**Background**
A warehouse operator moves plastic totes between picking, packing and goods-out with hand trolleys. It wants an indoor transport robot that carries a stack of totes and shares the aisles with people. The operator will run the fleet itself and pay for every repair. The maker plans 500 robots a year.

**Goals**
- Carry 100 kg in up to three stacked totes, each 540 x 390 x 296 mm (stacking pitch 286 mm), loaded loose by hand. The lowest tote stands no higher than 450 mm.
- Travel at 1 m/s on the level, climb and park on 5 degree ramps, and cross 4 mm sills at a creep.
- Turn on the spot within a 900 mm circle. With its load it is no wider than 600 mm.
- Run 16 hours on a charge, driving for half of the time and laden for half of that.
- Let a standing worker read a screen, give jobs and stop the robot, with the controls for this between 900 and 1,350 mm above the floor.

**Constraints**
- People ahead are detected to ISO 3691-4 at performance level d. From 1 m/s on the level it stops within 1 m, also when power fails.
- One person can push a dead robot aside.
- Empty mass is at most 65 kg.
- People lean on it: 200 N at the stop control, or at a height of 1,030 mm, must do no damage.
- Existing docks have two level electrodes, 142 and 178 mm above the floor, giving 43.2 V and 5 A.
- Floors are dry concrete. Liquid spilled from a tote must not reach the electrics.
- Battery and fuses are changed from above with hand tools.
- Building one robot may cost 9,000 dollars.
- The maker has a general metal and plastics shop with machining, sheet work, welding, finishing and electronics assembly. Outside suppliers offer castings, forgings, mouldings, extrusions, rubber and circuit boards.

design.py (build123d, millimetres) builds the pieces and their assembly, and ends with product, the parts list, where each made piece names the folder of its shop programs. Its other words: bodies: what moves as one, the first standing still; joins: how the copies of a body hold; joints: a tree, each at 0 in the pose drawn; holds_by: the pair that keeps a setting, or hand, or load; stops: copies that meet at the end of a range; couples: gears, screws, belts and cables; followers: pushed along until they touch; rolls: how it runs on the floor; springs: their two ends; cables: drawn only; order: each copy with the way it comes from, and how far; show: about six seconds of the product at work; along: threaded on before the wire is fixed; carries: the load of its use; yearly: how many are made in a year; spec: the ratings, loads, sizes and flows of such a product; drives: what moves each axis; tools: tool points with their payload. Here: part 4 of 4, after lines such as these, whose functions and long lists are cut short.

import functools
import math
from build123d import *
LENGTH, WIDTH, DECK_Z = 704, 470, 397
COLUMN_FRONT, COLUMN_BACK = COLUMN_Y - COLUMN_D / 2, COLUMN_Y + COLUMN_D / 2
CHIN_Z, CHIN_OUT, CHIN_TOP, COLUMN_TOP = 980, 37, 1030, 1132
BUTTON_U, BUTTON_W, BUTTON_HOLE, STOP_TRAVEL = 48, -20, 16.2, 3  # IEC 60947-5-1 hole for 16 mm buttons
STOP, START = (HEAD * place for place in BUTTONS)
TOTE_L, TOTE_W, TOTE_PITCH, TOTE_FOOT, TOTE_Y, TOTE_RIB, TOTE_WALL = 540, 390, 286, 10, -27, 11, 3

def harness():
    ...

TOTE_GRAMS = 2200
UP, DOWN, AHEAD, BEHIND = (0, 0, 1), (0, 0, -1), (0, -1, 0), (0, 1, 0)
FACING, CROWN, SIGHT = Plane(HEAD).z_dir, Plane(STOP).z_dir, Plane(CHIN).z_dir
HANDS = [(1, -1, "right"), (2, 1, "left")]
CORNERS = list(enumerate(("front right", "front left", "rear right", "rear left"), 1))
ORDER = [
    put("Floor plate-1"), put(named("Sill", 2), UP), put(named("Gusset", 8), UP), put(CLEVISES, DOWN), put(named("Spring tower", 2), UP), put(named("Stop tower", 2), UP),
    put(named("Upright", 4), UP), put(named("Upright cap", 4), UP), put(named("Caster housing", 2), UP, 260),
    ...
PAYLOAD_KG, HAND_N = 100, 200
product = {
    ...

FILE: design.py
    "rolls": {"along": [0, -1, 0], "wheels": [[f"{hand} wheel", f"Tyre-{k}"] for k, _, hand in HANDS] + [[f"{corner} caster", f"Caster tread-{k}"] for k, corner in CORNERS]},
    "tools": [{"on": "Deck-1", "at": [0, TOTE_Y, DECK_Z], "payload_kg": PAYLOAD_KG}],  # with this load spread through the totes: slopes to 5 degrees, and sills to 4 mm at a creep
    "carries": [{"on": ["Deck-1"], "newtons": 10 * PAYLOAD_KG}],
    # Rails
    #   38.4 V 30 A: battery > 30 A fuse > main switch > contactor > servo driver, and back to the battery, 6 mm2
    #   38.4 V 4 A: contactor's live stud > 4 A branch fuse > power board, and back to the battery, 1.5 mm2
    #   43.2 V 5 A: strips or socket > diodes on the power board > 7.5 A branch fuse > battery's side of the main switch; switched off, it charges and nothing else is live
    #   12 V 3 A, power board: computer with camera, side lights, 1.8 A
    #   12 V 3 A, its second converter: screen, coils of the contactor and of the board's two relays, 1 A
    #   24 V 3 A, its third converter, by a relay and a plug of their own to the servo driver's brake outputs: both brakes, 2 A while they pull in, and 0.25 A once the driver holds them at 8 V
    #     ahead of that relay, by a 1 A fuse: safety relay, and from its supply terminals the lidar and the servo driver's logic, 0.6 A
    #   5 V 1 A, power board: controller and sonars; the controller makes its own 3.3 V, the servo driver's logic the 5 V of the motor sensors, so the encoders stay live while the contactor is open
    # Loads and inputs
    #   each hub motor, its brake, Hall sensors, encoder and thermistor: one channel of the servo driver, by the motor's own plugged lead of 3 x 1.5 mm2 and ten thin cores
    #   servo driver and the battery's gauge: controller, by CAN; sonars and lights: controller; controller: computer, by RS-232; lidar, camera, screen and service socket: computer
    #   strips and charging socket: sensed by the controller, which doesn't drive while the charger is plugged in
    #   start button: resets the safety relay if the contactor's mirror contact shows it open; the controller then fills the driver through 22 ohms and a 0.5 A time-lag fuse, and measures the link
    #     it closes the contactor once the link has 90% of the battery's voltage, and ends the filling then, or after 0.5 s at the latest
    #   brake release: its switch lies in the stop circuit, so that the robot can't drive with its brakes lifted by hand
    #   stop button: safety relay, which tells the controller to brake, and then by its delayed contacts takes away the driver's torque, the brakes' supply, precharge and contactor
    #   lidar: its OSSD pair goes to the safety relay, which opens the same contacts without delay while a person is in the protective field, and closes them 2 s after it is clear
    #     both wheels' encoders, looped through the servo driver, pick the field: 0.5 m ahead of the nose up to 0.3 m/s, else 1.2 m; on a site with ramps 0.8 and 2 m
    #     over 1.1 m/s ahead or 0.3 m/s back no field is valid, and the OSSD pair falls too
    #   speaker and antennas: screen board
    "cables": harness(),
    "order": ORDER,
    # It drives ahead, and backs only at a creep, over the last stretch on to its dock.
    "show": [{"light": True, "seconds": 0.5}, {"move": {"roll": 900}, "seconds": 2.5}, {"move": {"roll": 820, **{f"{corner} swivel": 180 for _, corner in CORNERS}}, "seconds": 1},
             {"move": {"roll": 520}, "seconds": 2}, {"move": {"stop button": -STOP_TRAVEL}, "seconds": 0.3}],
    # 16 hours is at mixed duty: 30 W standing with the screen dimmed, and 77 W driving, for half of the time and half of that laden. Laden without a halt it runs 8.5.
    "spec": {"grams": 50000 + 3 * TOTE_GRAMS, "volts": 38.4, "run_hours": 16,
             "loads": [{"on": "Stop switch-1", "newtons": HAND_N, "way": list(-CROWN), "at": list(STOP.position)},
                       {"on": "Column back-1", "newtons": HAND_N, "way": list(AHEAD), "at": [0, COLUMN_BACK, CHIN_TOP]}]},
}
